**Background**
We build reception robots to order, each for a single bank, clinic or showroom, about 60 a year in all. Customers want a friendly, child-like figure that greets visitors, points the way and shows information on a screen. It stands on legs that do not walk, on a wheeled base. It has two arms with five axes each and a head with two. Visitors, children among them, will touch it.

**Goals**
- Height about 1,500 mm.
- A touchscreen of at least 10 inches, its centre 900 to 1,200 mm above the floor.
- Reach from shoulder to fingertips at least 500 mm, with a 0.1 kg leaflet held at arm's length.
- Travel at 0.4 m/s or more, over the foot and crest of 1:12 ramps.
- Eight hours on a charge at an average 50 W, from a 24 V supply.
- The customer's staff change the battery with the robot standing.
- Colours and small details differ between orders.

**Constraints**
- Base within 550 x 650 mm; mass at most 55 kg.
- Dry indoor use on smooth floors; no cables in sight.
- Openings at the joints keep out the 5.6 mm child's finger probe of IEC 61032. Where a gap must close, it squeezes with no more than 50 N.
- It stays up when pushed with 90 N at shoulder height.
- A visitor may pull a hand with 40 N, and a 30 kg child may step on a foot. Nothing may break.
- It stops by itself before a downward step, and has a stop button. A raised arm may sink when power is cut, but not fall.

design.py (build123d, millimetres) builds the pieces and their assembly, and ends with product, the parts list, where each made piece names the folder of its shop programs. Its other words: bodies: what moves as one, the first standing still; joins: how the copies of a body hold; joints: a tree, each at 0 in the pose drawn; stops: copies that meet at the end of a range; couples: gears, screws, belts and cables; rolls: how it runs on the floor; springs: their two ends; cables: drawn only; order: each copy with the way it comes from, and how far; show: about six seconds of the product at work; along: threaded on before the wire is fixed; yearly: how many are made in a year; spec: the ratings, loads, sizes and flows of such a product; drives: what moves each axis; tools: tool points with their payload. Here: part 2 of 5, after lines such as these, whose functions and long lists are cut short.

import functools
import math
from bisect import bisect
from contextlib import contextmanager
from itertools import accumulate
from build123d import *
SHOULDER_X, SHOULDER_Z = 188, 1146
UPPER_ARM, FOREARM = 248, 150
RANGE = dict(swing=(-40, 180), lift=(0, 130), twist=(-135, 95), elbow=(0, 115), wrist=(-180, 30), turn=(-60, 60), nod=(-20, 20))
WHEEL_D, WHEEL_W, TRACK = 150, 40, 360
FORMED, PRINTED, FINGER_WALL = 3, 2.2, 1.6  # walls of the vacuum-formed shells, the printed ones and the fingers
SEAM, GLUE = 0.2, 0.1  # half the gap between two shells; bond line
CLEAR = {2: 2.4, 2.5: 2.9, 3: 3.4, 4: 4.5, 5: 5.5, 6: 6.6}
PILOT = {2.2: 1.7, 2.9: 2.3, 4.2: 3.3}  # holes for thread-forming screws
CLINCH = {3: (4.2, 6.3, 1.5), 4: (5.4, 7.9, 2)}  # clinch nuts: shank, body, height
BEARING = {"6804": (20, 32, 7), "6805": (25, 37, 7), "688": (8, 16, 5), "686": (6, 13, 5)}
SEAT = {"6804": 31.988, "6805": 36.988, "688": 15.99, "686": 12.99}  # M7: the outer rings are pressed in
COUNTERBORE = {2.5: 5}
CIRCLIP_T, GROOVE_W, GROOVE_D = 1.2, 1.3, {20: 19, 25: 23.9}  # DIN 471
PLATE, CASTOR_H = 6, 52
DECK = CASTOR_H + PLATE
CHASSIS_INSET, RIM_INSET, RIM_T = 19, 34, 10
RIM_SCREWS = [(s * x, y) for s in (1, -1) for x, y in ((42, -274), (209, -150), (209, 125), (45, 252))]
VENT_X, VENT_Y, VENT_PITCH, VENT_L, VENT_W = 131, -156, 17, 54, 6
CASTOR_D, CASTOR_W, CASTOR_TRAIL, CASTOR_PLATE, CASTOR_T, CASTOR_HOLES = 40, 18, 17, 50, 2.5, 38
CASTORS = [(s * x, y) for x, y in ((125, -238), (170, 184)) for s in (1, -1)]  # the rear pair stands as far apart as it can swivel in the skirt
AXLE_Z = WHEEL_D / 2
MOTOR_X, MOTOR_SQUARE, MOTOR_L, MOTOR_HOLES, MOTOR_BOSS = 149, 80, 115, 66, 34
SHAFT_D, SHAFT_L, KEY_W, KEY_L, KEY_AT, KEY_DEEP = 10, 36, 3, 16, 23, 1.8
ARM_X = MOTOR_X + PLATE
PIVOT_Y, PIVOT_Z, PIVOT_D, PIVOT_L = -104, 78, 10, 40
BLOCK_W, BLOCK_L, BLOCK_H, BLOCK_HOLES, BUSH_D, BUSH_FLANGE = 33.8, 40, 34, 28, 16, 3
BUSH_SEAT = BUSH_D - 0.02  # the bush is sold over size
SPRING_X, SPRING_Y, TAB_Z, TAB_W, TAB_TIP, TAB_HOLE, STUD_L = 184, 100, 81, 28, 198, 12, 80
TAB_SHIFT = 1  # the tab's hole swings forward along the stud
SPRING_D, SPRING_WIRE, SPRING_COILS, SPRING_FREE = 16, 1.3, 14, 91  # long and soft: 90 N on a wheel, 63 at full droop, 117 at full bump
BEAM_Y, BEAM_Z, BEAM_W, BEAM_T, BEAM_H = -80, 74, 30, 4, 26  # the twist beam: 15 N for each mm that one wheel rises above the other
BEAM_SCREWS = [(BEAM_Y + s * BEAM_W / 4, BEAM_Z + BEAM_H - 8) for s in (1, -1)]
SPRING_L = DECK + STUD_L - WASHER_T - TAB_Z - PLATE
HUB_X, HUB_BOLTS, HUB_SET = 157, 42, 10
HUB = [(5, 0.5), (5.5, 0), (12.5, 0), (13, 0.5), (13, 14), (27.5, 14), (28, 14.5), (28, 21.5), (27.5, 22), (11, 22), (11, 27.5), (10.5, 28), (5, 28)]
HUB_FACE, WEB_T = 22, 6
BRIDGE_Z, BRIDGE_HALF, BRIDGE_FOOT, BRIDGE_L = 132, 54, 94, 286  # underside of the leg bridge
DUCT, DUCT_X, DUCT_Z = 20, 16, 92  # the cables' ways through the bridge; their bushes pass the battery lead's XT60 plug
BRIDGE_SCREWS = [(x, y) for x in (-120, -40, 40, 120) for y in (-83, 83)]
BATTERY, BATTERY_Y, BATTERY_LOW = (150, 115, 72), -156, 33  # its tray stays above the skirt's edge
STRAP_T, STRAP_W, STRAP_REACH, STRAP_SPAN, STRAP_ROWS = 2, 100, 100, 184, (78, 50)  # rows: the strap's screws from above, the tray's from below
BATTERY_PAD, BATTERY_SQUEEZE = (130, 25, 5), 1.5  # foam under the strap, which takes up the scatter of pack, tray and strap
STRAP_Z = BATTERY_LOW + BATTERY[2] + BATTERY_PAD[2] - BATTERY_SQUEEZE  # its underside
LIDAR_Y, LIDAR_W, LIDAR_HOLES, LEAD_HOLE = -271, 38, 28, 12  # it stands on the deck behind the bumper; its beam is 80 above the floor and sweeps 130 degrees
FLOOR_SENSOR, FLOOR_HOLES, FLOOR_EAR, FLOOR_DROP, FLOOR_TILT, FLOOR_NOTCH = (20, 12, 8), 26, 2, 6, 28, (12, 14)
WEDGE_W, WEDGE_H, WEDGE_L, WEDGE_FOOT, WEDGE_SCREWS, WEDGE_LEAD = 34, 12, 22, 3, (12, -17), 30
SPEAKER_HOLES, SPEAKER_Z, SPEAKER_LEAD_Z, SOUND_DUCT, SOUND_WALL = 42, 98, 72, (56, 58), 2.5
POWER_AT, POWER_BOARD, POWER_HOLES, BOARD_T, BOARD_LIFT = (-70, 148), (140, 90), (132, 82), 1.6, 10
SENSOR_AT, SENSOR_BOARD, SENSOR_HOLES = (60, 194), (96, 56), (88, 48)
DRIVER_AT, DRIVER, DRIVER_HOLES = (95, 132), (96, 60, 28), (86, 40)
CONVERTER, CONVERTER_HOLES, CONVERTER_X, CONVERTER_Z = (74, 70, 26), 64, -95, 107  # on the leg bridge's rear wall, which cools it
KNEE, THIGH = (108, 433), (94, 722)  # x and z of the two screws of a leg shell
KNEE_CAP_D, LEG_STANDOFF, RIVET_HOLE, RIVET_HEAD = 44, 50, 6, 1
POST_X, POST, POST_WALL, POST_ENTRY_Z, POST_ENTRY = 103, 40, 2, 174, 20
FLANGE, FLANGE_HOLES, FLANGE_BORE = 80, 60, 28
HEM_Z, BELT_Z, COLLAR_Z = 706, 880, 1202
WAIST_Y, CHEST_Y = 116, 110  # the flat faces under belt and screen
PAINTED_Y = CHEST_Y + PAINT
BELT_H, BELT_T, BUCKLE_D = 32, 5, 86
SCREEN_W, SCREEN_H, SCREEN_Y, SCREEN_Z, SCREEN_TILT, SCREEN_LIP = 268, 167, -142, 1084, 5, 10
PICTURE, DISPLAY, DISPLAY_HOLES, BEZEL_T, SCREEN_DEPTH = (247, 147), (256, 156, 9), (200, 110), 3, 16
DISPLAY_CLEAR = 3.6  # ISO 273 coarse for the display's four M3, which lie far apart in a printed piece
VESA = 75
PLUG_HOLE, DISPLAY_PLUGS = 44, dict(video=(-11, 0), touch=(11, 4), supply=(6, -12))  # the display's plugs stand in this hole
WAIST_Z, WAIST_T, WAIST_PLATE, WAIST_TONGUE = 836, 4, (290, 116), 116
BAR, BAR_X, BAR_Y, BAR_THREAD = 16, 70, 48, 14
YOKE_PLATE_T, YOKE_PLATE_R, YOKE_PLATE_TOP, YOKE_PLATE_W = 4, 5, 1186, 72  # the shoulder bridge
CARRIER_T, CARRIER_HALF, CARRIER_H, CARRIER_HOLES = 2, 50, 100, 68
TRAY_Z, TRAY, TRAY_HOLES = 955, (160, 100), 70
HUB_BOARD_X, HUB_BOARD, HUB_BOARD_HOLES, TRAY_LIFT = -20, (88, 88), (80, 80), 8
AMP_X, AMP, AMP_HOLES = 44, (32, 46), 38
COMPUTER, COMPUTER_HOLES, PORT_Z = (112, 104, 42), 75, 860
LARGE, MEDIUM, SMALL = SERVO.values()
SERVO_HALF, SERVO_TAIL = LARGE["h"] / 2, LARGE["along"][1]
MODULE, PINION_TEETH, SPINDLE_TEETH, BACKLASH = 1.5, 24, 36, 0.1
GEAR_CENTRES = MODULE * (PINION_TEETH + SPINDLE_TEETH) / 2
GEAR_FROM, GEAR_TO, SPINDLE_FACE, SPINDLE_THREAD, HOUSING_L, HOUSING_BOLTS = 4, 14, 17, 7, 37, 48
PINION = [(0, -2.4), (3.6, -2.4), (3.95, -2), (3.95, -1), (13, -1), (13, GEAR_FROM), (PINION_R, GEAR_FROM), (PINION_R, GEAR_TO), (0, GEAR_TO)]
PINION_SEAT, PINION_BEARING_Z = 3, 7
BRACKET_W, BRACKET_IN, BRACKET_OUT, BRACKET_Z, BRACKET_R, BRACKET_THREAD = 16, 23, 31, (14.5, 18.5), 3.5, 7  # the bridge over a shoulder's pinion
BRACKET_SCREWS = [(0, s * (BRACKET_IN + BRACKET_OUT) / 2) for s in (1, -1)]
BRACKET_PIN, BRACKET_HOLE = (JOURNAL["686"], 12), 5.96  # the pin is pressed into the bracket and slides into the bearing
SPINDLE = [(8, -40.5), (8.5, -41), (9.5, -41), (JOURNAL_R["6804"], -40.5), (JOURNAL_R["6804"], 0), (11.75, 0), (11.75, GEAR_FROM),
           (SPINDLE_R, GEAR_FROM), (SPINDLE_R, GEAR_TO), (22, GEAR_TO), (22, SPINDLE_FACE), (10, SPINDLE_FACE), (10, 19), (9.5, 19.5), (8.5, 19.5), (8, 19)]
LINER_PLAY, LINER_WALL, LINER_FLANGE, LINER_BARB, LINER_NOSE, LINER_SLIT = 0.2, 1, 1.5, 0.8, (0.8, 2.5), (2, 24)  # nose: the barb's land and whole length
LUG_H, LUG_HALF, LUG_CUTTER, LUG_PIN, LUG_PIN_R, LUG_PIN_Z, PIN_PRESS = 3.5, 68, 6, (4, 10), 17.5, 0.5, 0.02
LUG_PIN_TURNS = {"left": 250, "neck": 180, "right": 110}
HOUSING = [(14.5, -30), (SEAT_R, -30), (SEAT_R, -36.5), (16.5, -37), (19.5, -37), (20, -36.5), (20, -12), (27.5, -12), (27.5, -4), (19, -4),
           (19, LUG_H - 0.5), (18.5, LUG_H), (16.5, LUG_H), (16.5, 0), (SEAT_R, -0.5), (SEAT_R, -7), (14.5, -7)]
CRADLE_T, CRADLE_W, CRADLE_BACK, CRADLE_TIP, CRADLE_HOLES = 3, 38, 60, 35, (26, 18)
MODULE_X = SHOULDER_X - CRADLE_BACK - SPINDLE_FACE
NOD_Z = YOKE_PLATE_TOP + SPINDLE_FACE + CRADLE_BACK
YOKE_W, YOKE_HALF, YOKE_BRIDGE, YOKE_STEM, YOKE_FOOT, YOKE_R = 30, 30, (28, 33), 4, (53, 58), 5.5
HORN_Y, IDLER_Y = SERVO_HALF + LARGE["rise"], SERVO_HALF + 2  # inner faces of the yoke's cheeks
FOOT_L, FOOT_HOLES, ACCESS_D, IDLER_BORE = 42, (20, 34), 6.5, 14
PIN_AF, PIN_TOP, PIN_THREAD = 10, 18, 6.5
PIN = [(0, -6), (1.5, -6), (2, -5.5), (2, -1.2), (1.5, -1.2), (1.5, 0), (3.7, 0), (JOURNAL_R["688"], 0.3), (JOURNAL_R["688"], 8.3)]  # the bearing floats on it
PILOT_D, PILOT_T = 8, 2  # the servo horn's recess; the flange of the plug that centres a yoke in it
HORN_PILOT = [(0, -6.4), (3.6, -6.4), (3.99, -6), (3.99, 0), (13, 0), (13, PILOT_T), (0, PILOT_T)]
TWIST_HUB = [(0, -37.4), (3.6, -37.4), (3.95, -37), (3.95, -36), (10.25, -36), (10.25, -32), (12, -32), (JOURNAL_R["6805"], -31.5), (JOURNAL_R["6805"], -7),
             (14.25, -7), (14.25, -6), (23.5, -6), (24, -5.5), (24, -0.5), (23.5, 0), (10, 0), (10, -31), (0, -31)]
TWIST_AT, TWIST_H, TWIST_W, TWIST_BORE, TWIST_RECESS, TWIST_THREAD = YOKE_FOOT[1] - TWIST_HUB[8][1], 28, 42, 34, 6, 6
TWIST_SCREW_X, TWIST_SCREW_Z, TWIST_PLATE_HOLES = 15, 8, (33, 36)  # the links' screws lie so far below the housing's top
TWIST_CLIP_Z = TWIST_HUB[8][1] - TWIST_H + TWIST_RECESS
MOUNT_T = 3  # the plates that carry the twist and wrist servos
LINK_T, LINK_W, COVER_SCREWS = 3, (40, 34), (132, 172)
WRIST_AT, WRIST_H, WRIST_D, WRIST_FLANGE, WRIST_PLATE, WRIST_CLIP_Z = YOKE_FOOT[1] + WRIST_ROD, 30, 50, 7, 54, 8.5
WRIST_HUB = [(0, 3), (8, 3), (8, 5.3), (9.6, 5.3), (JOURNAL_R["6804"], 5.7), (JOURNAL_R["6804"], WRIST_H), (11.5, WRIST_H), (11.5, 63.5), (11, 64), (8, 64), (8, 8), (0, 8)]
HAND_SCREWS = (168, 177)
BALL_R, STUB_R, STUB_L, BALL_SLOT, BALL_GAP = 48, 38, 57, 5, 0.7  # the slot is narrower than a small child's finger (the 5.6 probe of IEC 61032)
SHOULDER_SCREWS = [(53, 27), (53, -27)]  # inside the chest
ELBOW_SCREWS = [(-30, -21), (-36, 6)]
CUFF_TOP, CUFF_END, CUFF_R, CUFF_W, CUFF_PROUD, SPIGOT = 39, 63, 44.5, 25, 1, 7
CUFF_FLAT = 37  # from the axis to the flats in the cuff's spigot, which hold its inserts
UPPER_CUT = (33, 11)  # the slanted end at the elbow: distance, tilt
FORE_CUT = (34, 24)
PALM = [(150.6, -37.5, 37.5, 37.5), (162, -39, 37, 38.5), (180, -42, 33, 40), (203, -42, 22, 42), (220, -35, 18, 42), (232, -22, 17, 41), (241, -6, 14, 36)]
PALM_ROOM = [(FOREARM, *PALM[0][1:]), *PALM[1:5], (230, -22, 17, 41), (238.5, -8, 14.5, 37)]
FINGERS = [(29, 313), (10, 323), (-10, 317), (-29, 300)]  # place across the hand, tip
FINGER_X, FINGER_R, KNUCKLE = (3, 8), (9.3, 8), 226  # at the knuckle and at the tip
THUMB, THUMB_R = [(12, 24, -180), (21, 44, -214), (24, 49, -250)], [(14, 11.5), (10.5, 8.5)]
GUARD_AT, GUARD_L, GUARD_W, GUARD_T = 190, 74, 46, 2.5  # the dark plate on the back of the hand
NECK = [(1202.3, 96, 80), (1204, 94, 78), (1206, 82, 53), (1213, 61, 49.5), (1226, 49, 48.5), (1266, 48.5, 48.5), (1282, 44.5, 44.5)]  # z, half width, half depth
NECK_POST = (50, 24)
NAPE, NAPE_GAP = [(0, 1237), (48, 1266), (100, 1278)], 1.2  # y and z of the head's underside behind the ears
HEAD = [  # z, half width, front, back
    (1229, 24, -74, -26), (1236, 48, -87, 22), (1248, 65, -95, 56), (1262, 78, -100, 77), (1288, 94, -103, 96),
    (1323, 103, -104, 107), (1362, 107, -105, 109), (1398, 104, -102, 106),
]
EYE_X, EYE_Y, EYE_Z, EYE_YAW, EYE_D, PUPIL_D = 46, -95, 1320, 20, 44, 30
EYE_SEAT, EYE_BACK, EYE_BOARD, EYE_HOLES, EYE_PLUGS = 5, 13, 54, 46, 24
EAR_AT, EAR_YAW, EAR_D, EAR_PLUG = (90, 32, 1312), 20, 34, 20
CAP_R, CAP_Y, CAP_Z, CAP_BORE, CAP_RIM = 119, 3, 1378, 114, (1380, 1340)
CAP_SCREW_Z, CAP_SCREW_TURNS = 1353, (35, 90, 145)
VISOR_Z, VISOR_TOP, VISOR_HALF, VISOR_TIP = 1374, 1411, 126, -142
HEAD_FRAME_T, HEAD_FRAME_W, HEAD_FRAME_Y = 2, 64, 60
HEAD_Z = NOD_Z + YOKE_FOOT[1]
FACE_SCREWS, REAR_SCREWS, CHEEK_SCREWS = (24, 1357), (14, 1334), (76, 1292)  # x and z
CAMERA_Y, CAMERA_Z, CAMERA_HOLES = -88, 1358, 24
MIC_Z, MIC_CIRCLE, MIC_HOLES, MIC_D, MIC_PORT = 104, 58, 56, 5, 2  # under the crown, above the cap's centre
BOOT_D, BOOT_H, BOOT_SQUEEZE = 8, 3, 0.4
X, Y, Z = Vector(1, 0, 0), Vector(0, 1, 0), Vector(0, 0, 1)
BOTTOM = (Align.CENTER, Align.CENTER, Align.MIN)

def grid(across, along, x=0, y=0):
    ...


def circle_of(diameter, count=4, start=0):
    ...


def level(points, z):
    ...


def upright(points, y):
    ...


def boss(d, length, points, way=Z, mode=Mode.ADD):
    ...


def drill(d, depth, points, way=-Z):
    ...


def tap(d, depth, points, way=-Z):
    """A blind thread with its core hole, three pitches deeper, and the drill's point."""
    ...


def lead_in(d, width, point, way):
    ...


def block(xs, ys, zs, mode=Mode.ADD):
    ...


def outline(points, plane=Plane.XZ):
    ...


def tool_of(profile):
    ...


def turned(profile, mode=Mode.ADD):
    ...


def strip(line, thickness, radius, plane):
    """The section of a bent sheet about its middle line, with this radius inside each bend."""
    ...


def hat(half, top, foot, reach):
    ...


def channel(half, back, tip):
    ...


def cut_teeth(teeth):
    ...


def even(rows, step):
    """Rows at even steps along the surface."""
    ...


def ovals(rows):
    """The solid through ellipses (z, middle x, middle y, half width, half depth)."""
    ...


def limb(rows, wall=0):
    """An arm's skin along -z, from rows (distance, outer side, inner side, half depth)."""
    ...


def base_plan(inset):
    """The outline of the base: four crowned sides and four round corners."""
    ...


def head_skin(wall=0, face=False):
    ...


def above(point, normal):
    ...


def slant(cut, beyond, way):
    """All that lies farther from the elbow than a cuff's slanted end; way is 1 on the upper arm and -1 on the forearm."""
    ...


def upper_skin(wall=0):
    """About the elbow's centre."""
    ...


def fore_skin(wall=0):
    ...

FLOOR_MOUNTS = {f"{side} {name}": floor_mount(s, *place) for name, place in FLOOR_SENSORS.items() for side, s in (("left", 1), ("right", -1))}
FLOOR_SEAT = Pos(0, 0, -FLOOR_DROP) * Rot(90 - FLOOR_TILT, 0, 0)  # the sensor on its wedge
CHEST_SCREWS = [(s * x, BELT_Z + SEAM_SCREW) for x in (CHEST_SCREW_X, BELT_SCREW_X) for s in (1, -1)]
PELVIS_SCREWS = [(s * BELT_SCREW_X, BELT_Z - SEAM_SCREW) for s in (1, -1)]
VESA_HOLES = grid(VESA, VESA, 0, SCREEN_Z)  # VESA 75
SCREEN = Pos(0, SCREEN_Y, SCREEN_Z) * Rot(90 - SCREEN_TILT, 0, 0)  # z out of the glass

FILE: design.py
def make_screen_housing():
    front, floor = Plane(SCREEN).offset(-BEZEL_T), -BEZEL_T - DISPLAY[2] - GLUE
    with BuildPart() as housing:
        for depth, less in ((0, 0), (SCREEN_DEPTH - 9, 0), (SCREEN_DEPTH - 2, 7)):
            with BuildSketch(front.offset(-depth)):
                with Locations((0, -SCREEN_LIP / 2)):
                    RectangleRounded(SCREEN_W - less, SCREEN_H + SCREEN_LIP - less, 8)
        loft(ruled=True)
        with BuildSketch(Plane.XZ.offset(PAINTED_Y)):  # pedestal
            with Locations((0, SCREEN_Z)):
                RectangleRounded(VESA + 20, VESA + 20, 10)
        extrude(amount=22)
        with BuildSketch(Plane(SCREEN).offset(floor)):
            Rectangle(DISPLAY[0] + 1, DISPLAY[1] + 1)
        extrude(amount=20, mode=Mode.SUBTRACT)
        with BuildSketch(Plane(SCREEN).offset(floor)):  # pockets between the ribs
            with GridLocations(176, 50, 2, 3):
                RectangleRounded(68, 44, 6)
            with GridLocations(0, 128, 1, 2):
                RectangleRounded(96, 20, 6)
        extrude(amount=-2.7, mode=Mode.SUBTRACT)
        with Locations(SCREEN):
            boss(12, 4, level(grid(*DISPLAY_HOLES), floor), -Z)
            drill(DISPLAY_CLEAR, 10, level(grid(*DISPLAY_HOLES), floor))
            drill(6.5, 6, level(grid(*DISPLAY_HOLES), floor - 4))
        with BuildSketch(Plane.XZ.offset(CHEST_Y)):  # room for the display's plugs
            with Locations((0, SCREEN_Z)):
                RectangleRounded(VESA - 14, VESA + 10, 8)
        extrude(amount=30, mode=Mode.SUBTRACT)
        drill(5, 8, upright(VESA_HOLES, -PAINTED_Y), -Y)  # for M4 inserts
    return housing.part


def make_bezel():
    with BuildPart() as bezel:
        with BuildSketch():
            RectangleRounded(SCREEN_W, SCREEN_H, 8)
            RectangleRounded(*PICTURE, 1.5, mode=Mode.SUBTRACT)
        extrude(amount=BEZEL_T)
    return bezel.part


# ================================================================ arm covers
def ball(r):
    return Solid.make_sphere(r)


def slot(start, end):
    """The way of the yoke's stem and of the cable beside it, between two angles from -z toward -x."""
    fan = [(-90 * math.sin(a := math.radians(start + (end - start) * k / 4)), -90 * math.cos(a)) for k in range(5)]
    extrude(outline([(0, 0), *fan]), BALL_SLOT / 2, both=True, mode=Mode.SUBTRACT)


def ball_half(side, screws):
    """Keeps the idler's half (1), which is screwed to the idler pin, or the horn's half (-1), which is screwed to the first."""
    block((-70, 70), (0, 70 * side), (-70, 70), Mode.INTERSECT)
    if side > 0:
        seat = SERVO_HALF + PIN_TOP
        boss(12, BALL_R - 1 - seat, [(0, seat, 0)], Y)
        drill(CLEAR[3], 10, [(0, seat, 0)], Y)  # screw holes
        drill(6.5, 10, [(0, seat + 4.5, 0)], Y)
        drill(PILOT[2.9], 11, upright(screws, 0), Y)
    else:
        drill(CLEAR[3], 10, upright(screws, 0), -Y)
        drill(6.2, 50, upright(screws, -4), -Y)


def make_shoulder_ball(side):
    def body(wall):
        return ball(BALL_R - wall).fuse(Solid.make_cylinder(STUB_R - wall, STUB_L + wall, Plane.YZ))

    with BuildPart() as shell:
        add(body(0))
        add(body(PRINTED), mode=Mode.SUBTRACT)
        for s in (1, -1):  # ribs that hold the screws and embrace the cradle
            x, z = STUB_L - 10, CRADLE_W / 2 + SEAM
            section = [(x + 4, z), (STUB_L, z), (STUB_L, z + 20), (x, z + 20), (x, z + 5)]  # the leads pass its cut corner
            add(Solid.extrude(outline([(u, s * v) for u, v in section], Plane.XZ.offset(40)), Y * 80) & body(PRINTED / 2))
        slot(RANGE["lift"][0] - 32, RANGE["lift"][1] + 22)
        ball_half(side, SHOULDER_SCREWS)
    return shell.part


def make_elbow_ball(side):
    with BuildPart() as shell:
        add(ball(BALL_R))
        add(ball(BALL_R - PRINTED), mode=Mode.SUBTRACT)
        for x, z in ELBOW_SCREWS:
            add(Solid.make_cylinder(4.5, 100, Plane((x, -50, z), z_dir=Y)) & ball(BALL_R - PRINTED / 2))
        slot(-RANGE["elbow"][1] - 40, 32)
        add(slant(UPPER_CUT, -SEAM, 1), mode=Mode.SUBTRACT)
        ball_half(side, ELBOW_SCREWS)
    return shell.part


CUFF_SCREW, CUFF_SEAT = UPPER_ARM - CUFF_END + 5, CUFF_R - 1.4  # above the elbow; from the axis


def make_shoulder_cuff():
    """Half of the ring; it closes round the ball."""
    r, top, end = CUFF_R, UPPER_ARM - CUFF_TOP, UPPER_ARM - CUFF_END
    with BuildPart() as cuff:
        turned([(24, top), (r - 1.5, top), (r, top - 1.5), (r, end), (r - 3, end), (r - 3, top - PRINTED), (24, top - PRINTED)])
        add(Pos(0, 0, UPPER_ARM) * ball(BALL_R + BALL_GAP), mode=Mode.SUBTRACT)
        block((-60, 60), (SEAM, 60), (end, top), Mode.INTERSECT)
        drill(CLEAR[3], 5, [(0, r - 4, CUFF_SCREW)], Y)
        drill(6.2, 5, [(0, CUFF_SEAT, CUFF_SCREW)], Y)
    return cuff.part


def make_upper_cover():
    end, r = UPPER_ARM - CUFF_END, CUFF_R - 3
    with BuildPart() as cover:
        add(upper_skin())
        add(upper_skin(PRINTED), mode=Mode.SUBTRACT)
        add(slant(UPPER_CUT, CUFF_W, 1), mode=Mode.INTERSECT)
        block((-60, 60), (-60, 60), (end - SEAM, 300), Mode.SUBTRACT)
        turned([(r - 5, end), (r + 0.8, end - 6), (r + 0.8, end - SEAM), (r, end - SEAM), (r, end + 11), (r - 2, end + 11), (r - 5, end + 8)])  # spigot for the cuff
        with BuildSketch(Plane.XY.offset(end - 6)):  # its bore is smooth, and guides the twist joint's cable loop
            Circle(r - 2.2)
            Rectangle(2 * r, 2 * CUFF_FLAT, mode=Mode.INTERSECT)
        extrude(amount=17, mode=Mode.SUBTRACT)
        drill(4, 2 * r + 2, [(0, r + 1, CUFF_SCREW)], -Y)  # for M3 inserts
        seats = [(0, -SERVO_HALF - LINK_T, UPPER_ARM - s) for s in COVER_SCREWS]
        for seat in seats:
            add(Solid.make_cylinder(5.5, 40, Plane(seat, z_dir=-Y)) & upper_skin(PRINTED / 2))
        drill(CLEAR[3], 40, seats, -Y)
        drill(6.5, 40, [Vector(p) - Y * 3 for p in seats], -Y)
    return cover.part


def elbow_cuff(skin, cut, way):
    """The ring at the elbow end of a cover, with a spigot that is glued into it."""
    add(skin(-CUFF_PROUD))
    add(slant(cut, CUFF_W - GLUE, way), mode=Mode.SUBTRACT)
    add(slant(cut, 0, way), mode=Mode.INTERSECT)
    spigot = skin(PRINTED + 2 * GLUE) & slant(cut, CUFF_W - 2, way)
    add(spigot.cut(slant(cut, CUFF_W + SPIGOT, way), above(X * 14, X)))
    add(skin(PRINTED + 1.8) & slant(cut, PRINTED, way), mode=Mode.SUBTRACT)
    add(ball(BALL_R + BALL_GAP), mode=Mode.SUBTRACT)


def make_upper_cuff():
    with BuildPart() as cuff:
        elbow_cuff(upper_skin, UPPER_CUT, 1)
        block((-18.5, 18.5), (-29, 29), (0, 100), Mode.SUBTRACT)  # passes over the elbow's servo
    return cuff.part


COVER_SHIFT = 4


def make_fore_cuff():
    with BuildPart() as cuff:
        elbow_cuff(fore_skin, FORE_CUT, -1)
        drill(WRIST_PLATE + 3, 100, [(-COVER_SHIFT, 0, 0)])  # passes over wrist plate and yoke, off centre
    return cuff.part


WRIST_SCREW_WAYS, WRIST_SCREW_Z, WRIST_SCREW_SEAT = (-Y, X), WRIST_H - WRIST_FLANGE / 2, 5.5


def make_fore_cover():
    z = -WRIST_AT - WRIST_SCREW_Z
    with BuildPart() as cover:
        add(fore_skin())
        add(fore_skin(PRINTED), mode=Mode.SUBTRACT)
        add(slant(FORE_CUT, CUFF_W, -1), mode=Mode.INTERSECT)
        block((-60, 60), (-60, 60), (-FOREARM, -200), Mode.SUBTRACT)
        for way in WRIST_SCREW_WAYS:
            seat = way * WRIST_D / 2 + Z * z
            boss(10, 11, [seat], way)
            drill(CLEAR[3], 20, [seat], way)
            drill(6.5, 20, [seat + way * WRIST_SCREW_SEAT], way)
    return cover.part


def digit(a, b, root, tip):
    """A tapered finger from a to b, round at both ends."""
    length = (Vector(b) - Vector(a)).length
    end = math.sqrt(0.5)
    edges = [Edge.make_three_point_arc((0, 0, -root), (root * end, 0, -root * end), (root, 0, 0)), Edge.make_line((root, 0, 0), (tip, 0, length)),
             Edge.make_three_point_arc((tip, 0, length), (tip * end, 0, length + tip * end), (0, 0, length + tip)), Edge.make_line((0, 0, length + tip), (0, 0, -root))]
    return Plane(a, z_dir=Vector(b) - Vector(a)).location * Solid.revolve(Face(Wire(edges)), 360, Axis.Z)


@functools.cache
def make_hand(side=1):
    """About the elbow's centre; the palm faces +x, the left thumb +y."""
    if side < 0:
        return mirror(make_hand(), Plane.XZ)
    stem_r, stem_end = WRIST_HUB[7][0], WRIST_AT + WRIST_HUB[8][1]
    digits = [((FINGER_X[0], y, -KNUCKLE), (FINGER_X[1], 1.06 * y, FINGER_R[1] - tip), FINGER_R) for y, tip in FINGERS] + list(zip(THUMB, THUMB[1:], THUMB_R))
    with BuildPart() as hand:
        add(limb(PALM))
        for a, b, radii in digits:
            add(digit(a, b, *radii))
        add(limb(PALM_ROOM, PRINTED), mode=Mode.SUBTRACT)
        for a, b, radii in digits:  # hollow to the tips, and open to the wrist for the powder
            add(digit(a, b, *[r - FINGER_WALL for r in radii]), mode=Mode.SUBTRACT)
        boss(2 * stem_r + 6, stem_end + 3 - FOREARM - 6, [(0, 0, -FOREARM - 6)], -Z)  # socket for the wrist hub
        for xs, ys in (((-50, 50), (-1.2, 1.2)), ((-1.2, 1.2), (-50, 50)), ((-50, 0), (-5.5, 5.5))):
            web = Solid.make_box(xs[1] - xs[0], ys[1] - ys[0], stem_end + 1 - FOREARM - 11, Plane((xs[0], ys[0], -stem_end - 1)))
            add(web & limb(PALM, PRINTED / 2))
        drill(2 * stem_r + 0.2, stem_end - FOREARM, [(0, 0, -FOREARM)])
        drill(CLEAR[3], 50, [(0, 0, -s) for s in HAND_SCREWS], -X)
        drill(6.2, 50, [(-stem_r - 4.5, 0, -s) for s in HAND_SCREWS], -X)
    return hand.part


def make_hand_plate():
    with BuildPart() as plate:
        with BuildSketch(Plane.YZ.offset(-15)):
            with Locations((0, -GUARD_AT)):
                Ellipse(GUARD_W / 2, GUARD_L / 2)
        extrude(amount=-40)
        add(Pos(-GUARD_T - GLUE, 0, 0) * limb(PALM), mode=Mode.INTERSECT)
        add(Pos(-GLUE, 0, 0) * limb(PALM), mode=Mode.SUBTRACT)
        drill(6.2, 60, [(0, 0, -s) for s in HAND_SCREWS], -X)  # the key reaches the hand's screws here
    return plate.part


# ================================================================ neck and head
EYES = [Pos(s * EYE_X, EYE_Y, EYE_Z) * Rot(0, 0, s * EYE_YAW) * Rot(90, 0, 0) for s in (1, -1)]
EARS = [Plane((s * EAR_AT[0], *EAR_AT[1:]), z_dir=(s * math.cos(math.radians(EAR_YAW)), math.sin(math.radians(EAR_YAW)), 0)).location for s in (1, -1)]
CAP_SCREWS = [Plane((0, CAP_Y, CAP_SCREW_Z), z_dir=X.rotate(Axis.Z, a)).location for a in CAP_SCREW_TURNS]
MICROPHONES, MIC_SCREWS = circle_of(MIC_CIRCLE, 6), circle_of(MIC_HOLES, 2, 90)


def pair(place):
    return [place, (-place[0], *place[1:])]


NECK_POSTS = grid(2 * NECK_POST[0], 2 * NECK_POST[1])


def make_neck_sleeve():
    """One of two halves, which close round the finished nod joint; its top is a ball about that joint."""
    rows = even(NECK[1:], 4)
    with BuildPart() as sleeve:
        add(ovals([(z, 0, 0, a, b) for z, a, b in rows]))
        add(ovals([(z, 0, 0, a, b) for z, a, b in NECK[:2]]))
        add(ovals([(z, 0, 0, a, b) for z, a, b in even([(1200, 62, 48), (1210, 52, 46.3), (1226, 46.3, 46.3), (1266, 46.3, 46.3), (1283, 42, 42)], 8)]), mode=Mode.SUBTRACT)
        block((-110, 110), (-110, -GLUE), (YOKE_PLATE_TOP, HEAD_Z), Mode.INTERSECT)  # seams at the sides
        posts = level([(x, y) for x, y in NECK_POSTS if y < 0], YOKE_PLATE_TOP)
        boss(9, 24, posts)
        drill(PILOT[2.9], 11, posts, Z)
    return sleeve.part


def neck_opening():
    """The neck, as far as it swings when the head nods."""
    r, nod = NECK[4][1] + 1.5, math.radians(RANGE["nod"][1])
    with BuildPart() as opening:
        for below in (50, 0):
            with BuildSketch(Plane.XY.offset(NOD_Z - below)):
                SlotOverall(2 * (r / math.cos(nod) + below * math.tan(nod)) + below / 10, 2 * r + below / 5, rotation=90)
        loft()
    return opening.part


def head_room(bosses):
    """The inside of the head, less its bosses (diameter, length, place)."""
    return head_skin(PRINTED).cut(*[place * Solid.make_cylinder(d / 2, length) for d, length, place in bosses])


def make_face_shell():
    toward = lambda p, way: Plane(p, z_dir=way).location
    camera = upright([(s * CAMERA_HOLES / 2, CAMERA_Z) for s in (1, -1)], CAMERA_Y)
    frame, cheeks = upright(pair(FACE_SCREWS), -HEAD_FRAME_Y - HEAD_FRAME_T), upright(pair(CHEEK_SCREWS), 0)
    bosses = [(EYE_BOARD + 2, 30, eye * Pos(0, 0, -EYE_BACK)) for eye in EYES] + [(8, 90, toward(p, -Y)) for p in frame]
    bosses += [(9, 90, toward(Vector(p) + Y, -Y)) for p in cheeks] + [(6, 30, toward(p, -Y)) for p in camera]
    with BuildPart() as face:
        add(head_skin(face=True))
        block((-130, 130), (-140, 0), (1200, HEAD[-1][0] - 4), Mode.INTERSECT)
        add(head_room(bosses), mode=Mode.SUBTRACT)
        add(neck_opening(), mode=Mode.SUBTRACT)
        with Locations(*EYES):
            add(tool_of([(0, -EYE_BACK), (EYE_D / 2 - 3, -EYE_BACK), (EYE_D / 2 - 3, -EYE_SEAT), (EYE_D / 2 + GLUE, -EYE_SEAT), (EYE_D / 2 + GLUE, 9), (0, 9)]), mode=Mode.SUBTRACT)
            drill(PILOT[2.2], 6.5, [(0, s * EYE_HOLES / 2, -EYE_BACK) for s in (1, -1)], Z)
        drill(PILOT[2.9], 11, frame + cheeks, -Y)
        drill(PILOT[2.2], 7, camera, -Y)
        drill(5, 30, [(0, CAMERA_Y, CAMERA_Z)], -Y)  # camera's pinhole under the visor
    return face.part


def under_nape(wall=0):
    """All that lies below the underside of the back of the head, or below the inside of its wall."""
    points = [Vector(0, y, z + wall) for y, z in NAPE]
    corners = [points[-1], points[-1] + Y * 40, Vector(0, NAPE[-1][0] + 40, COLLAR_Z), Vector(0, -10, COLLAR_Z), points[0] - Y * 10, points[0]]
    section = Face(Wire([Edge.make_three_point_arc(*points), *(Edge.make_line(a, b) for a, b in zip(corners, corners[1:]))]))
    return Solid.extrude(Pos(-130, 0, 0) * section, X * 260)


def make_rear_head():
    """Its underside hugs the neck's ball: through the whole nod the gap stays under 5, too narrow for a small child's finger.."""
    throat = NECK[5][1] + NAPE_GAP
    toward = lambda p, way: Plane(p, z_dir=way).location
    frame, cheeks = upright(pair(REAR_SCREWS), HEAD_FRAME_Y + HEAD_FRAME_T), upright(pair(CHEEK_SCREWS), 0)
    bosses = [(11, 90, toward(Vector(p) - Y * (p[1] == 0), Y)) for p in frame + cheeks] + [(EAR_D + 5, 30, ear * Pos(0, 0, -3)) for ear in EARS]
    with BuildPart() as shell:
        add(head_skin())
        block((-130, 130), (0, 140), (1200, HEAD[-1][0] - 4), Mode.INTERSECT)
        add(under_nape(), mode=Mode.SUBTRACT)
        add(head_room(bosses).cut(under_nape(1.2 * PRINTED)), mode=Mode.SUBTRACT)
        for nod in (0, RANGE["nod"][1]):
            way = -Z.rotate(Axis.X, nod)
            drill(2 * throat, 80, [Z * NOD_Z - way * 20], way)
        drill(CLEAR[3], 10, frame + cheeks, Y)
        drill(6.5, 90, [Vector(p) + Y * 4 for p in frame + cheeks], Y)
        with Locations(*EARS):
            add(tool_of([(0, -4), (EAR_PLUG / 2 + GLUE, -4), (EAR_PLUG / 2 + GLUE, 0), (EAR_D / 2 + SEAM, 0), (EAR_D / 2 + SEAM, 20), (0, 20)]), mode=Mode.SUBTRACT)
        with Locations(*CAP_SCREWS):
            boss(8, 14, [(0, 0, CAP_BORE - GLUE)], -Z)
            drill(PILOT[2.9], 10, [(0, 0, CAP_BORE)])
    return shell.part


def make_eye_ring():
    r, seat = EYE_D / 2, PUPIL_D / 2 + GLUE
    with BuildPart() as ring:
        turned([(0, -2.5), (r - 4, -2.5), (r - 4, -EYE_SEAT), (r, -EYE_SEAT), (r, -0.5), (seat, 1.5), (seat, -0.5), (0, -0.5)])
    return ring.part


def make_pupil():
    with BuildPart() as pupil:
        with BuildSketch(Plane.XZ):
            with BuildLine():
                Polyline((0, 4.5), (0, 0), (PUPIL_D / 2, 0), (PUPIL_D / 2, 2))
                TangentArc((0, 4.5), (PUPIL_D / 2, 2), tangent=(1, 0))
            make_face()
        revolve(axis=Axis.Z)
    return pupil.part


def make_ear():
    r = EAR_D / 2
    with BuildPart() as ear:
        turned([(EAR_PLUG / 2 - 2, -3), (EAR_PLUG / 2, -3), (EAR_PLUG / 2, 0), (r, 0), (r, 8), (r - 3, 11), (0, 11), (0, 8.5), (EAR_PLUG / 2 - 2, 8.5)])
    return ear.part


def make_cap():
    front, back = CAP_RIM
    with BuildPart() as cap:
        with BuildSketch(Plane.XZ):
            with BuildLine():
                Polyline((CAP_R, 0), (CAP_R - 2.5, back - CAP_Z), (CAP_BORE, back - CAP_Z), (CAP_BORE, -12), (CAP_R - PRINTED, 0))
                CenterArc((0, 0), CAP_R, 0, 90)
                CenterArc((0, 0), CAP_R - PRINTED, 0, 90)
                Line((0, CAP_R), (0, CAP_R - PRINTED))
            make_face()
        revolve(axis=Axis.Z)
        with BuildSketch(Plane.YZ):  # the rim rises over the temples
            Polygon((-130, -60), (30, -60), (-12, front - CAP_Z), (-130, front - CAP_Z), align=None)
        extrude(amount=130, both=True, mode=Mode.SUBTRACT)
        with Locations(*[Pos(0, -CAP_Y, -CAP_Z) * place for place in CAP_SCREWS]):
            drill(CLEAR[3], 10, [(0, 0, CAP_BORE - 1)], Z)
            drill(6.2, 10, [(0, 0, CAP_BORE + 2)], Z)
        board, roof = MIC_Z + BOARD_T, math.sqrt((CAP_R - PRINTED) ** 2 - (MIC_CIRCLE / 2 - BOOT_D / 2) ** 2) + 0.1
        boss(BOOT_D, roof - board - BOOT_H + BOOT_SQUEEZE, level(MICROPHONES, roof), -Z)  # a sealed duct and a port for each microphone
        drill(MIC_PORT, CAP_R - board, level(MICROPHONES, CAP_R))
        boss(7, roof - board, level(MIC_SCREWS, roof), -Z)
        drill(PILOT[2.2], 6, level(MIC_SCREWS, board), Z)
    return cap.part


def make_visor():
    """About the cap's centre."""
    low, high, tip = VISOR_Z - CAP_Z, VISOR_TOP - CAP_Z, VISOR_TIP - CAP_Y
    top = math.sqrt(CAP_R ** 2 - high ** 2) + 2

    def cone(wall, past):
        rows = [(low - past, 0, (tip + CAP_R) / 2, VISOR_HALF - wall, (CAP_R - tip) / 2 - wall), (high + past, 0, 0, top - wall, top - wall)]
        return ovals(rows)

    with BuildPart() as visor:
        add(cone(0, 0))
        add(cone(4.5, 0.5), mode=Mode.SUBTRACT)
        add(ball(CAP_R + GLUE), mode=Mode.SUBTRACT)
        with BuildSketch(Plane.YZ):
            Polygon((-160, low - 1), (-12, low - 1), (-60, high + 1), (-160, high + 1), align=None)
        extrude(amount=140, both=True, mode=Mode.INTERSECT)
    return visor.part


# ================================================================ chassis and running gear
def at(frame, points):
    return [tuple((frame * Pos(x, y)).position)[:2] for x, y in points]


BLOCK_X = ARM_X + PIVOT_L / 2
BLOCK_SCREWS = [(BLOCK_X, PIVOT_Y + s * BLOCK_HOLES / 2) for s in (1, -1)]
STRAP_SCREWS, UNDER_SCREWS = (grid(STRAP_SPAN, row, 0, BATTERY_Y) for row in STRAP_ROWS)
SPEAKERS = pair((VENT_X, VENT_Y))
FLOOR_SCREWS = [p for mount in FLOOR_MOUNTS.values() for p in at(mount, pair(WEDGE_SCREWS))]
FLOOR_LEADS = {name: at(mount, [(0, -WEDGE_LEAD)])[0] for name, mount in FLOOR_MOUNTS.items()}
DUCT_SCREWS = [p for centre in SPEAKERS for p in grid(SPEAKER_HOLES, SPEAKER_HOLES, *centre)]
LIDAR_SCREWS = pair((LIDAR_HOLES / 2, LIDAR_Y))
POST_SCREWS = [p for x in (POST_X, -POST_X) for p in grid(FLANGE_HOLES, FLANGE_HOLES, x)]
BARS = grid(2 * BAR_X, 2 * BAR_Y)


def make_chassis():
    holes = {
        CLEAR[4]: RIM_SCREWS, CLEAR[3]: DUCT_SCREWS, CLEAR[2.5]: LIDAR_SCREWS, LEAD_HOLE: FLOOR_LEADS.values(), 4: grid(*DRIVER_HOLES, *DRIVER_AT),
        3: grid(*POWER_HOLES, *POWER_AT) + grid(*SENSOR_HOLES, *SENSOR_AT) + FLOOR_SCREWS,
        5: STRAP_SCREWS + UNDER_SCREWS + [p for c in CASTORS for p in grid(CASTOR_HOLES, CASTOR_HOLES, *c)],
        6: BRIDGE_SCREWS + [p for q in BLOCK_SCREWS + [(SPRING_X, SPRING_Y)] for p in pair(q)],
    }
    with BuildPart() as chassis:
        with BuildSketch():
            add(base_plan(CHASSIS_INSET))
            with Locations(*pair((MOTOR_X + 2 + WHEEL_W, 0))):  # open to the edge: a wheel or a whole drive slides out sideways
                RectangleRounded(2 * WHEEL_W, WHEEL_D + 8, 5, mode=Mode.SUBTRACT)
            with Locations(*pair((MOTOR_X - MOTOR_L / 2 + 10, 0))):
                RectangleRounded(MOTOR_L + 32, MOTOR_SQUARE + 16, 5, mode=Mode.SUBTRACT)
            with Locations((0, BATTERY_Y)):
                RectangleRounded(BATTERY[0] + 11, BATTERY[1] + 1, 4, mode=Mode.SUBTRACT)
            for d, places in holes.items():
                with Locations(*places):
                    Circle(d / 2, mode=Mode.SUBTRACT)
        extrude(amount=PLATE)
    return chassis.part


def make_sensor_wedge():
    """Holds a floor sensor at its slant under the chassis."""
    slope, back = math.tan(math.radians(FLOOR_TILT)), -WEDGE_L / 2
    section = [(FLOOR_DROP * slope, 0), ((FLOOR_DROP - WEDGE_H) * slope, -WEDGE_H), (back, -WEDGE_H), (back, -WEDGE_FOOT), (-WEDGE_L, -WEDGE_FOOT), (-WEDGE_L, 0)]
    with BuildPart() as wedge:
        extrude(outline(section, Plane.YZ), WEDGE_W / 2, both=True)
        block((-4, 4), (back, FLOOR_DROP), (-WEDGE_H, -WEDGE_FOOT), Mode.SUBTRACT)  # the lead's way
        drill(CLEAR[3], WEDGE_FOOT, level(pair(WEDGE_SCREWS), 0))
        with Locations(FLOOR_SEAT):
            drill(PILOT[2.2], 6, level(pair((FLOOR_HOLES / 2, 0)), 0), Z)
    return wedge.part


def battery_hoop(depth, width):
    """One row of holes takes its screws; the other clears the tips of those from the far side."""
    t = STRAP_T
    with BuildPart() as hoop:
        extrude(strip(hat(BATTERY[0] / 2 + 0.5 + t / 2, depth + t / 2, t / 2, STRAP_REACH), t, t, Plane.XZ), width / 2, both=True)
        drill(CLEAR[5], t, level([p for row in STRAP_ROWS for p in grid(STRAP_SPAN, row)], t))
    return hoop.part


def make_battery_strap():
    return battery_hoop(STRAP_Z - DECK, STRAP_W)


def make_battery_pad():
    with BuildPart() as pad:
        Box(*BATTERY_PAD, align=BOTTOM)
    return pad.part


def make_battery_tray():
    """Hangs under the chassis and guards the pack's whole underside."""
    return battery_hoop(CASTOR_H - BATTERY_LOW, BATTERY[1])

def make_leg_bridge():
    t = PLATE
    with BuildPart() as bridge:
        extrude(strip(hat(BRIDGE_HALF + t / 2, BRIDGE_Z + t / 2, DECK + t / 2, BRIDGE_FOOT), t, 8, Plane.YZ), BRIDGE_L / 2, both=True)
        drill(CLEAR[6], t, level(BRIDGE_SCREWS, DECK + t))
        drill(6, t, level(POST_SCREWS, BRIDGE_Z + t))
        drill(4, t, [(CONVERTER_X + s * CONVERTER_HOLES / 2, BRIDGE_HALF + t, CONVERTER_Z) for s in (1, -1)], -Y)
        drill(DUCT, 2 * (BRIDGE_HALF + t), upright(pair((DUCT_X, DUCT_Z)), BRIDGE_HALF + t), -Y)
    return bridge.part


@functools.cache
def make_swing_arm(side=1):
    if side < 0:
        return mirror(make_swing_arm(), Plane.YZ)
    t, half, near, far = PLATE, MOTOR_SQUARE / 2 + 2, SPRING_Y - TAB_W / 2, SPRING_Y + TAB_W / 2
    knee = TAB_Z + t + 14
    with BuildPart() as arm:
        with BuildSketch(Plane.YZ.offset(MOTOR_X)) as web:
            Polygon((PIVOT_Y - 13, PIVOT_Z - 12), (-half, PIVOT_Z - 12), (-half, AXLE_Z - half), (half, AXLE_Z - half), (half, PIVOT_Z - 6), (near - 10, knee),
                    (far, knee), (far, knee + 19), (half, AXLE_Z + half), (-half, AXLE_Z + half), (PIVOT_Y - 13, PIVOT_Z + 12), align=None)
            fillet([v for v in web.vertices() if abs(v.Y - knee) > 1], 5)
            with Locations((0, AXLE_Z)):
                Circle(MOTOR_BOSS / 2 + SEAM, mode=Mode.SUBTRACT)
                with GridLocations(MOTOR_HOLES, MOTOR_HOLES, 2, 2):
                    Circle(CLEAR[6] / 2, mode=Mode.SUBTRACT)
            with Locations((PIVOT_Y, PIVOT_Z)):
                Circle(8.2 / 2, mode=Mode.SUBTRACT)
            with Locations(*BEAM_SCREWS):
                Circle(6 / 2, mode=Mode.SUBTRACT)
        extrude(amount=t)
        extrude(strip([(MOTOR_X + t / 2, knee), (MOTOR_X + t / 2, TAB_Z + t / 2), (TAB_TIP, TAB_Z + t / 2)], t, 8, Plane.XZ.offset(-SPRING_Y)), TAB_W / 2, both=True)
        drill(TAB_HOLE, t, [(SPRING_X, SPRING_Y + TAB_SHIFT, TAB_Z + t)])
    return arm.part


def make_twist_beam():
    """Ties the swing arms together. On a ramp both swing freely; when the robot is pushed sideways it twists, and the near wheel takes the far wheel's load."""
    t = BEAM_T
    with BuildPart() as beam:
        extrude(strip(channel(MOTOR_X - t / 2, BEAM_Z + t / 2, BEAM_Z + BEAM_H), t, t, Plane.XZ.offset(-BEAM_Y)), BEAM_W / 2, both=True)
        drill(CLEAR[6], 2 * MOTOR_X, [(MOTOR_X, y, z) for y, z in BEAM_SCREWS], -X)
    return beam.part


def make_pivot_block():
    with BuildPart() as pivot:
        Box(BLOCK_W, BLOCK_L, BLOCK_H, align=BOTTOM)
        drill(BUSH_SEAT, BLOCK_W, [(-BLOCK_W / 2, 0, PIVOT_Z - DECK)], X)
        for s in (1, -1):
            lead_in(BUSH_SEAT, 0.5, (s * BLOCK_W / 2, 0, PIVOT_Z - DECK), X * -s)
        drill(CLEAR[6], BLOCK_H, [(0, s * BLOCK_HOLES / 2, BLOCK_H) for s in (1, -1)])
    return pivot.part


def make_spring():
    with BuildPart() as spring:
        Cylinder(SPRING_D / 2, SPRING_L, align=BOTTOM)
        Hole(SPRING_D / 2 - SPRING_WIRE)
    return spring.part


KEYWAY = SHAFT_D / 2 + 1.4  # DIN 6885 for a 3 x 3 key


def make_wheel_hub():
    with BuildPart() as hub:
        turned(HUB)
        block((0, KEYWAY), (-KEY_W / 2, KEY_W / 2), (0, 40), Mode.SUBTRACT)
        drill(4, 10, [(14, 0, HUB_SET)], -X)
        drill(5, 8, level(circle_of(HUB_BOLTS, 4, 45), HUB_FACE))
    return hub.part


# ================================================================ frame
POST_FROM, POST_TO = BRIDGE_Z + 2 * PLATE, WAIST_Z - PLATE
BAR_FROM, BAR_TO = WAIST_Z + WAIST_T, YOKE_PLATE_TOP - YOKE_PLATE_T
CARRIER_SCREWS = grid(2 * BAR_X, CARRIER_HOLES, 0, SCREEN_Z)
TRAY_SCREWS = grid(2 * BAR_X, TRAY_HOLES, 0, TRAY_Z)
HUB_BOARD_SCREWS = grid(*HUB_BOARD_HOLES, HUB_BOARD_X, TRAY_Z)
AMP_SCREWS = [(AMP_X, TRAY_Z + s * AMP_HOLES / 2) for s in (1, -1)]
MODULES = {  # z along the spindle, x toward the pinion; and how the servo is turned
    "left": (Plane((MODULE_X, 0, SHOULDER_Z), -Z, X).location, 0),
    "right": (Plane((-MODULE_X, 0, SHOULDER_Z), -Z, -X).location, 0),
    "neck": (Plane((0, 0, YOKE_PLATE_TOP), Y, Z).location, -90),
}


def case_holes(size):
    return [(x, s * size["across"]) for x in size["along"] for s in (1, -1)]


def horn_holes(size):
    return circle_of(size["pcd"], 4, 45)


def make_leg_post():
    with BuildPart() as post:
        with BuildSketch(Plane.XY.offset(POST_FROM)):
            RectangleRounded(POST, POST, 2 * POST_WALL)
            RectangleRounded(POST - 2 * POST_WALL, POST - 2 * POST_WALL, POST_WALL, mode=Mode.SUBTRACT)
        extrude(amount=POST_TO - POST_FROM)
        drill(RIVET_HOLE, POST, [(x - POST_X, POST / 2, z) for x, z in (KNEE, THIGH)], -Y)
        drill(POST_ENTRY, POST / 2, [(0, -POST / 2, POST_ENTRY_Z)], Y)
    return post.part


def make_flange(hole):
    with BuildPart() as flange:
        with BuildSketch():
            RectangleRounded(FLANGE, FLANGE, 10)
            Circle(FLANGE_BORE / 2 + 1, mode=Mode.SUBTRACT)  # clears the cable bush
            with GridLocations(FLANGE_HOLES, FLANGE_HOLES, 2, 2):
                Circle(hole / 2, mode=Mode.SUBTRACT)
        extrude(amount=PLATE)
    return flange.part


def make_waist_plate():
    t, top = WAIST_T, WAIST_Z + WAIST_T
    with BuildPart() as plate:
        extrude(strip(channel(WAIST_Y - FORMED - t / 2, WAIST_Z + t / 2, BELT_Z + BELT_H / 2), t, t, Plane.YZ), WAIST_TONGUE / 2, both=True)
        with BuildSketch(Plane.XY.offset(WAIST_Z)):
            RectangleRounded(*WAIST_PLATE, 10)
        extrude(amount=t)
        drill(CLEAR[6], t, level(POST_SCREWS + BARS, top))
        drill(FLANGE_BORE, t, level(pair((POST_X, 0)), top))
        drill(CLEAR[4], t, level(grid(COMPUTER_HOLES, COMPUTER_HOLES), top))
        drill(4, 2 * WAIST_Y, upright(CHEST_SCREWS + PELVIS_SCREWS, WAIST_Y), -Y)
    return plate.part


def make_torso_bar():
    with BuildPart() as bar:
        block((-BAR / 2, BAR / 2), (-BAR / 2, BAR / 2), (BAR_FROM, BAR_TO))
        tap(6, BAR_THREAD, [(0, 0, BAR_TO)])
        tap(6, BAR_THREAD, [(0, 0, BAR_FROM)], Z)
        drill(4, BAR, [(0, BAR / 2, z) for x, z in CARRIER_SCREWS + TRAY_SCREWS if x > 0], -Y)
    return bar.part


def make_shoulder_bridge():
    t, low = YOKE_PLATE_T, SHOULDER_Z - GEAR_CENTRES - SERVO_TAIL - 8
    with BuildPart() as bridge:
        extrude(strip(channel(MODULE_X - t / 2, YOKE_PLATE_TOP - t / 2, low), t, YOKE_PLATE_R, Plane.XZ), YOKE_PLATE_W / 2, both=True)
        with BuildSketch(Plane.XY.offset(BAR_TO)):
            with Locations((0, 5)):
                RectangleRounded(2 * BAR_X + 24, 2 * BAR_Y + 32, 8)
        extrude(amount=t)
        drill(CLEAR[6], t, level(BARS, YOKE_PLATE_TOP))
        drill(CLEAR[3], t, level(NECK_POSTS, YOKE_PLATE_TOP))
        for module, turn in MODULES.values():
            with Locations(module):
                drill(2 * HOUSING[9][0] + SEAM, t, [(0, 0, 0)])
                drill(CLEAR[4], t, level(circle_of(HOUSING_BOLTS, 4, 45), 0))
            with Locations(module * Pos(GEAR_CENTRES, 0, 0) * Rot(0, 0, turn)):
                drill(LARGE["horn"] + 1, t, [(0, 0, 0)])
                drill(CLEAR[2.5], t, level(case_holes(LARGE), 0))
        with Locations(*[MODULES[side][0] * Pos(GEAR_CENTRES, 0, 0) for side in ("left", "right")]):
            drill(CLEAR[4], t, level(BRACKET_SCREWS, 0))
    return bridge.part


def make_carrier():
    """Holds the screen and the chest in front, and the back shell behind."""
    t = CARRIER_T
    with BuildPart() as carrier:
        section = hat(CARRIER_HALF + t / 2, -CHEST_Y + FORMED + t / 2, -BAR_Y - BAR / 2 - t / 2, BAR_X + BAR / 2)
        extrude(strip(section, t, t, Plane.XY.offset(SCREEN_Z)), CARRIER_H / 2, both=True)
        drill(CLEAR[4], t, upright(CARRIER_SCREWS, -BAR_Y - BAR / 2), -Y)
        drill(CLINCH[4][0], t, upright(VESA_HOLES, FORMED - CHEST_Y), Y)
        drill(PLUG_HOLE, t, [(0, FORMED - CHEST_Y, SCREEN_Z)], Y)
    return carrier.part


def make_board_tray():
    with BuildPart() as tray:
        with BuildSketch(Plane.XZ.offset(-BAR_Y - BAR / 2)):
            with Locations((0, TRAY_Z)):
                RectangleRounded(*TRAY, 6)
            with Locations(*TRAY_SCREWS):
                Circle(CLEAR[4] / 2, mode=Mode.SUBTRACT)
            with Locations(*HUB_BOARD_SCREWS, *AMP_SCREWS):
                Circle(CLINCH[3][0] / 2, mode=Mode.SUBTRACT)
        extrude(amount=-CARRIER_T)
    return tray.part


def make_head_frame():
    t, y = HEAD_FRAME_T, HEAD_FRAME_Y + HEAD_FRAME_T / 2
    with BuildPart() as frame:
        section = [(-y, FACE_SCREWS[1] + 6), (-y, HEAD_Z + t / 2), (y, HEAD_Z + t / 2), (y, REAR_SCREWS[1] + 8)]
        extrude(strip(section, t, t, Plane.YZ), HEAD_FRAME_W / 2, both=True)
        drill(CLINCH[3][0], t, level(grid(*FOOT_HOLES[::-1]), HEAD_Z + t))
        drill(CLEAR[3], t, upright(pair(FACE_SCREWS), -HEAD_FRAME_Y), -Y)
        drill(CLINCH[3][0], t, upright(pair(REAR_SCREWS), HEAD_FRAME_Y), Y)
    return frame.part


# ================================================================ joints
def circlip_groove(shaft, z):
    """Below the bearing whose face lies at z."""
    r = GROOVE_D[shaft] / 2
    turned([(r, z), (shaft / 2 + 1, z), (shaft / 2 + 1, z - GROOVE_W), (r, z - GROOVE_W)], Mode.SUBTRACT)


def lug_pin_place(module):
    return circle_of(2 * LUG_PIN_R, 1, LUG_PIN_TURNS[module])[0]


def make_spindle_housing():
    with BuildPart() as housing:
        turned(HOUSING)
        with BuildSketch():  # the stop pin's way; what is left of the collar is the lug
            SlotArc(CenterArc((0, 0), LUG_PIN_R, LUG_HALF, 360 - 2 * LUG_HALF), LUG_CUTTER)
        extrude(amount=LUG_H, mode=Mode.SUBTRACT)
        drill(4, 8, level(circle_of(HOUSING_BOLTS, 4, 45), -YOKE_PLATE_T))
    return housing.part


def make_spindle():
    with BuildPart() as spindle:
        turned(SPINDLE)
        circlip_groove(20, -HOUSING_L)
        cut_teeth(SPINDLE_TEETH)
        drill(LUG_PIN[0] - PIN_PRESS, SPINDLE_FACE - GEAR_FROM, level(map(lug_pin_place, MODULES), SPINDLE_FACE))  # one for each place where the spindle is used
        tap(4, SPINDLE_THREAD, level(grid(*CRADLE_HOLES), SPINDLE_FACE))
    return spindle.part


def make_spindle_liner():
    """Keeps the leads off the spindle's steel. Slit into four fingers, whose barbs catch behind the bore."""
    bore, grip = SPINDLE[0][0], SPINDLE[-2][1] - SPINDLE[1][1] + LINER_PLAY
    r, barb, (land, end) = bore - LINER_PLAY, bore + LINER_BARB, (-grip - length for length in LINER_NOSE)
    inner, flange = r - LINER_WALL, r + LINER_FLANGE
    with BuildPart() as liner:
        turned([(inner, end), (r, end), (barb, land), (barb, -grip), (r, -grip), (r, 0), (flange, 0), (flange, LINER_FLANGE), (r, LINER_FLANGE), (inner, LINER_FLANGE - LINER_WALL)])
        with Locations((0, 0, end), Location((0, 0, end), 90)):
            Box(2 * flange, *LINER_SLIT, align=BOTTOM, mode=Mode.SUBTRACT)
    return liner.part


def make_pinion():
    with BuildPart() as pinion:
        turned(PINION)
        cut_teeth(PINION_TEETH)
        drill(CLEAR[2.5], 20, level(horn_holes(LARGE), GEAR_TO))
        drill(COUNTERBORE[2.5], GEAR_TO - PINION_SEAT, level(horn_holes(LARGE), GEAR_TO))
        drill(SEAT["686"], GEAR_TO - PINION_BEARING_Z, [(0, 0, GEAR_TO)])
        lead_in(SEAT["686"], 0.3, (0, 0, GEAR_TO), -Z)
        drill(10, 1, [(0, 0, PINION_BEARING_Z)])  # clears the inner ring
    return pinion.part


@functools.cache
def bracket_outline():
    """Across the pinion (x) and along its axis (y)."""
    low, high = BRACKET_Z
    side = [(BRACKET_IN, low), (BRACKET_IN, 0), (BRACKET_OUT, 0), (BRACKET_OUT, high)]
    with BuildSketch() as sketch:
        Polygon(*side, *[(-x, y) for x, y in side[::-1]], align=None)
        fillet([v for v in sketch.vertices() if v.Y > 0.1], BRACKET_R)
    return sketch.face()


def make_pinion_bracket():
    """Its pin carries the pinion's bearing in the plane of the teeth, so that the tooth force stays off the servo's shaft."""
    with BuildPart() as bracket:
        extrude(Plane.YZ * bracket_outline(), BRACKET_W / 2, both=True)
        drill(BRACKET_HOLE, BRACKET_Z[1] - BRACKET_Z[0], [(0, 0, BRACKET_Z[1])])
        tap(4, BRACKET_THREAD, level(BRACKET_SCREWS, 0), Z)
    return bracket.part


def make_cradle():
    """Holds a hinge's servo by its tail on a spindle; y is the hinge's axis and x points to the spindle. The screws draw its cheeks in by the bend's tolerance."""
    t = CRADLE_T
    with BuildPart() as cradle:
        extrude(strip(channel(SERVO_HALF + t / 2, CRADLE_BACK - t / 2, CRADLE_TIP), t, 4, Plane((0, 0, 0), Y, -Z)), CRADLE_W / 2, both=True)
        drill(2 * SPINDLE[11][0] + SEAM, t, [(CRADLE_BACK, 0, 0)], -X)
        drill(CLEAR[4], t, [(CRADLE_BACK, y, z) for z, y in grid(*CRADLE_HOLES)], -X)
        drill(CLEAR[2.5], 60, upright(case_holes(LARGE)[2:], 30), -Y)
    return cradle.part


@functools.cache
def yoke_outline():
    """In the plane of the hinge's axis (x) and the stem (-y)."""
    (inner, outer), (top, foot), tip, stem = YOKE_BRIDGE, YOKE_FOOT, YOKE_W / 2, YOKE_STEM / 2
    side = [(YOKE_HALF, tip), (YOKE_HALF, -outer), (stem, -outer), (stem, -top), (FOOT_L / 2, -top), (FOOT_L / 2, -foot)]
    with BuildSketch() as sketch:
        Polygon((-HORN_Y, tip), (-HORN_Y, -inner), (IDLER_Y, -inner), (IDLER_Y, tip), *side, *[(-x, y) for x, y in side[::-1]], align=None)
        fillet([v for v in sketch.vertices() if abs(v.Y + inner) < 0.1 or abs(abs(v.X) - stem) < 0.1], YOKE_R)
        fillet([v for v in sketch.vertices() if abs(v.Y + outer) < 0.1 and abs(abs(v.X) - YOKE_HALF) < 0.1], 7)
    return sketch.face()


def make_yoke():
    seat, deep = SEAT["688"], BEARING["688"][2]
    with BuildPart() as yoke:
        extrude(Plane.YZ * yoke_outline(), YOKE_W / 2, both=True)
        with BuildSketch(Plane.XZ):
            Circle(YOKE_W / 2)
            with Locations((0, -YOKE_FOOT[1] / 2)):
                Rectangle(YOKE_W, YOKE_FOOT[1])
        extrude(amount=YOKE_HALF, both=True, mode=Mode.INTERSECT)
        drill(seat, deep, [(0, YOKE_HALF, 0)], -Y)
        lead_in(seat, 0.3, (0, YOKE_HALF, 0), -Y)
        drill(IDLER_BORE, YOKE_HALF, [(0, YOKE_HALF, 0)], -Y)
        drill(PILOT_D, YOKE_HALF, [(0, 0, 0)], -Y)
        drill(CLEAR[2.5], YOKE_HALF, upright(horn_holes(LARGE), 0), -Y)
        drill(ACCESS_D, 20, level(grid(*FOOT_HOLES), -20))  # the foot's screws and their driver pass here
        drill(CLEAR[3], 10, level(grid(*FOOT_HOLES), -YOKE_FOOT[0]))
    return yoke.part


def make_horn_pilot():
    """Goes through the yoke's cheek into the horn's recess, once the yoke is over its servo."""
    with BuildPart() as pilot:
        turned(HORN_PILOT)
        drill(CLEAR[2.5], PILOT_T, level(horn_holes(LARGE), PILOT_T))
    return pilot.part


def make_idler_pin():
    with BuildPart() as pin:
        turned([*PIN, (0, PIN[-1][1])])
        with BuildSketch(Plane.XY.offset(PIN[-1][1])):
            RegularPolygon(PIN_AF / 2, 6, major_radius=False)
        extrude(amount=PIN_TOP - PIN[-1][1])
        tap(3, PIN_THREAD, [(0, 0, PIN_TOP)])
    return pin.part


def make_twist_hub():
    with BuildPart() as hub:
        turned(TWIST_HUB)
        circlip_groove(25, TWIST_CLIP_Z)
        drill(3, 6, level(grid(*FOOT_HOLES), 0))
        drill(CLEAR[2.5], 5, level(horn_holes(MEDIUM), TWIST_HUB[-1][1]))
    return hub.part


@functools.cache
def twist_outline():
    with BuildSketch() as sketch:
        RectangleRounded(TWIST_W, 2 * SERVO_HALF, 2)
    return sketch.face()


def make_twist_housing():
    """A bearing goes in from each end, against the shoulder between them; the hub's collar and circlip hold the arm both ways."""
    seat, deep = SEAT["6805"], BEARING["6805"][2]
    with BuildPart() as housing:
        extrude(twist_outline(), TWIST_H, dir=Z)
        drill(TWIST_BORE, TWIST_H, [(0, 0, TWIST_H)])
        for z, way, recess in ((TWIST_H, -Z, 0), (0, Z, TWIST_RECESS)):  # the circlip and the servo's screws lie in the recess
            drill(seat, deep + recess, [(0, 0, z)], way)
            lead_in(seat, 0.5, (0, 0, z), way)
        tap(3, TWIST_THREAD, level(grid(*TWIST_PLATE_HOLES), 0), Z)
        for s in (1, -1):
            tap(3, TWIST_THREAD, upright(pair((TWIST_SCREW_X, TWIST_H - TWIST_SCREW_Z)), s * SERVO_HALF), Y * -s)
    return housing.part


def make_twist_plate():
    """Carries the servo, which finds its place on the hub's pilot before the plate's screws are tightened, and comes off with it."""
    head, half, tail = TWIST_W / 2, SERVO_HALF - 0.5, MEDIUM["along"][1] + 4
    with BuildPart() as plate:
        with BuildSketch() as sketch:
            side = [(-head, half), (head, half), (tail, MEDIUM["across"] + 4)]
            Polygon(*[(x, -y) for x, y in side], *side[::-1], align=None)
            fillet(sketch.vertices(), 2)
            for d, places in ((MEDIUM["horn"] + 0.5, [(0, 0)]), (CLEAR[2.5], case_holes(MEDIUM)), (CLEAR[3], grid(*TWIST_PLATE_HOLES))):
                with Locations(*places):
                    Circle(d / 2, mode=Mode.SUBTRACT)
        extrude(amount=MOUNT_T)
    return plate.part


LINK_TOP, LINK_END = UPPER_ARM - TWIST_AT, SERVO_TAIL - 4.5  # above the elbow
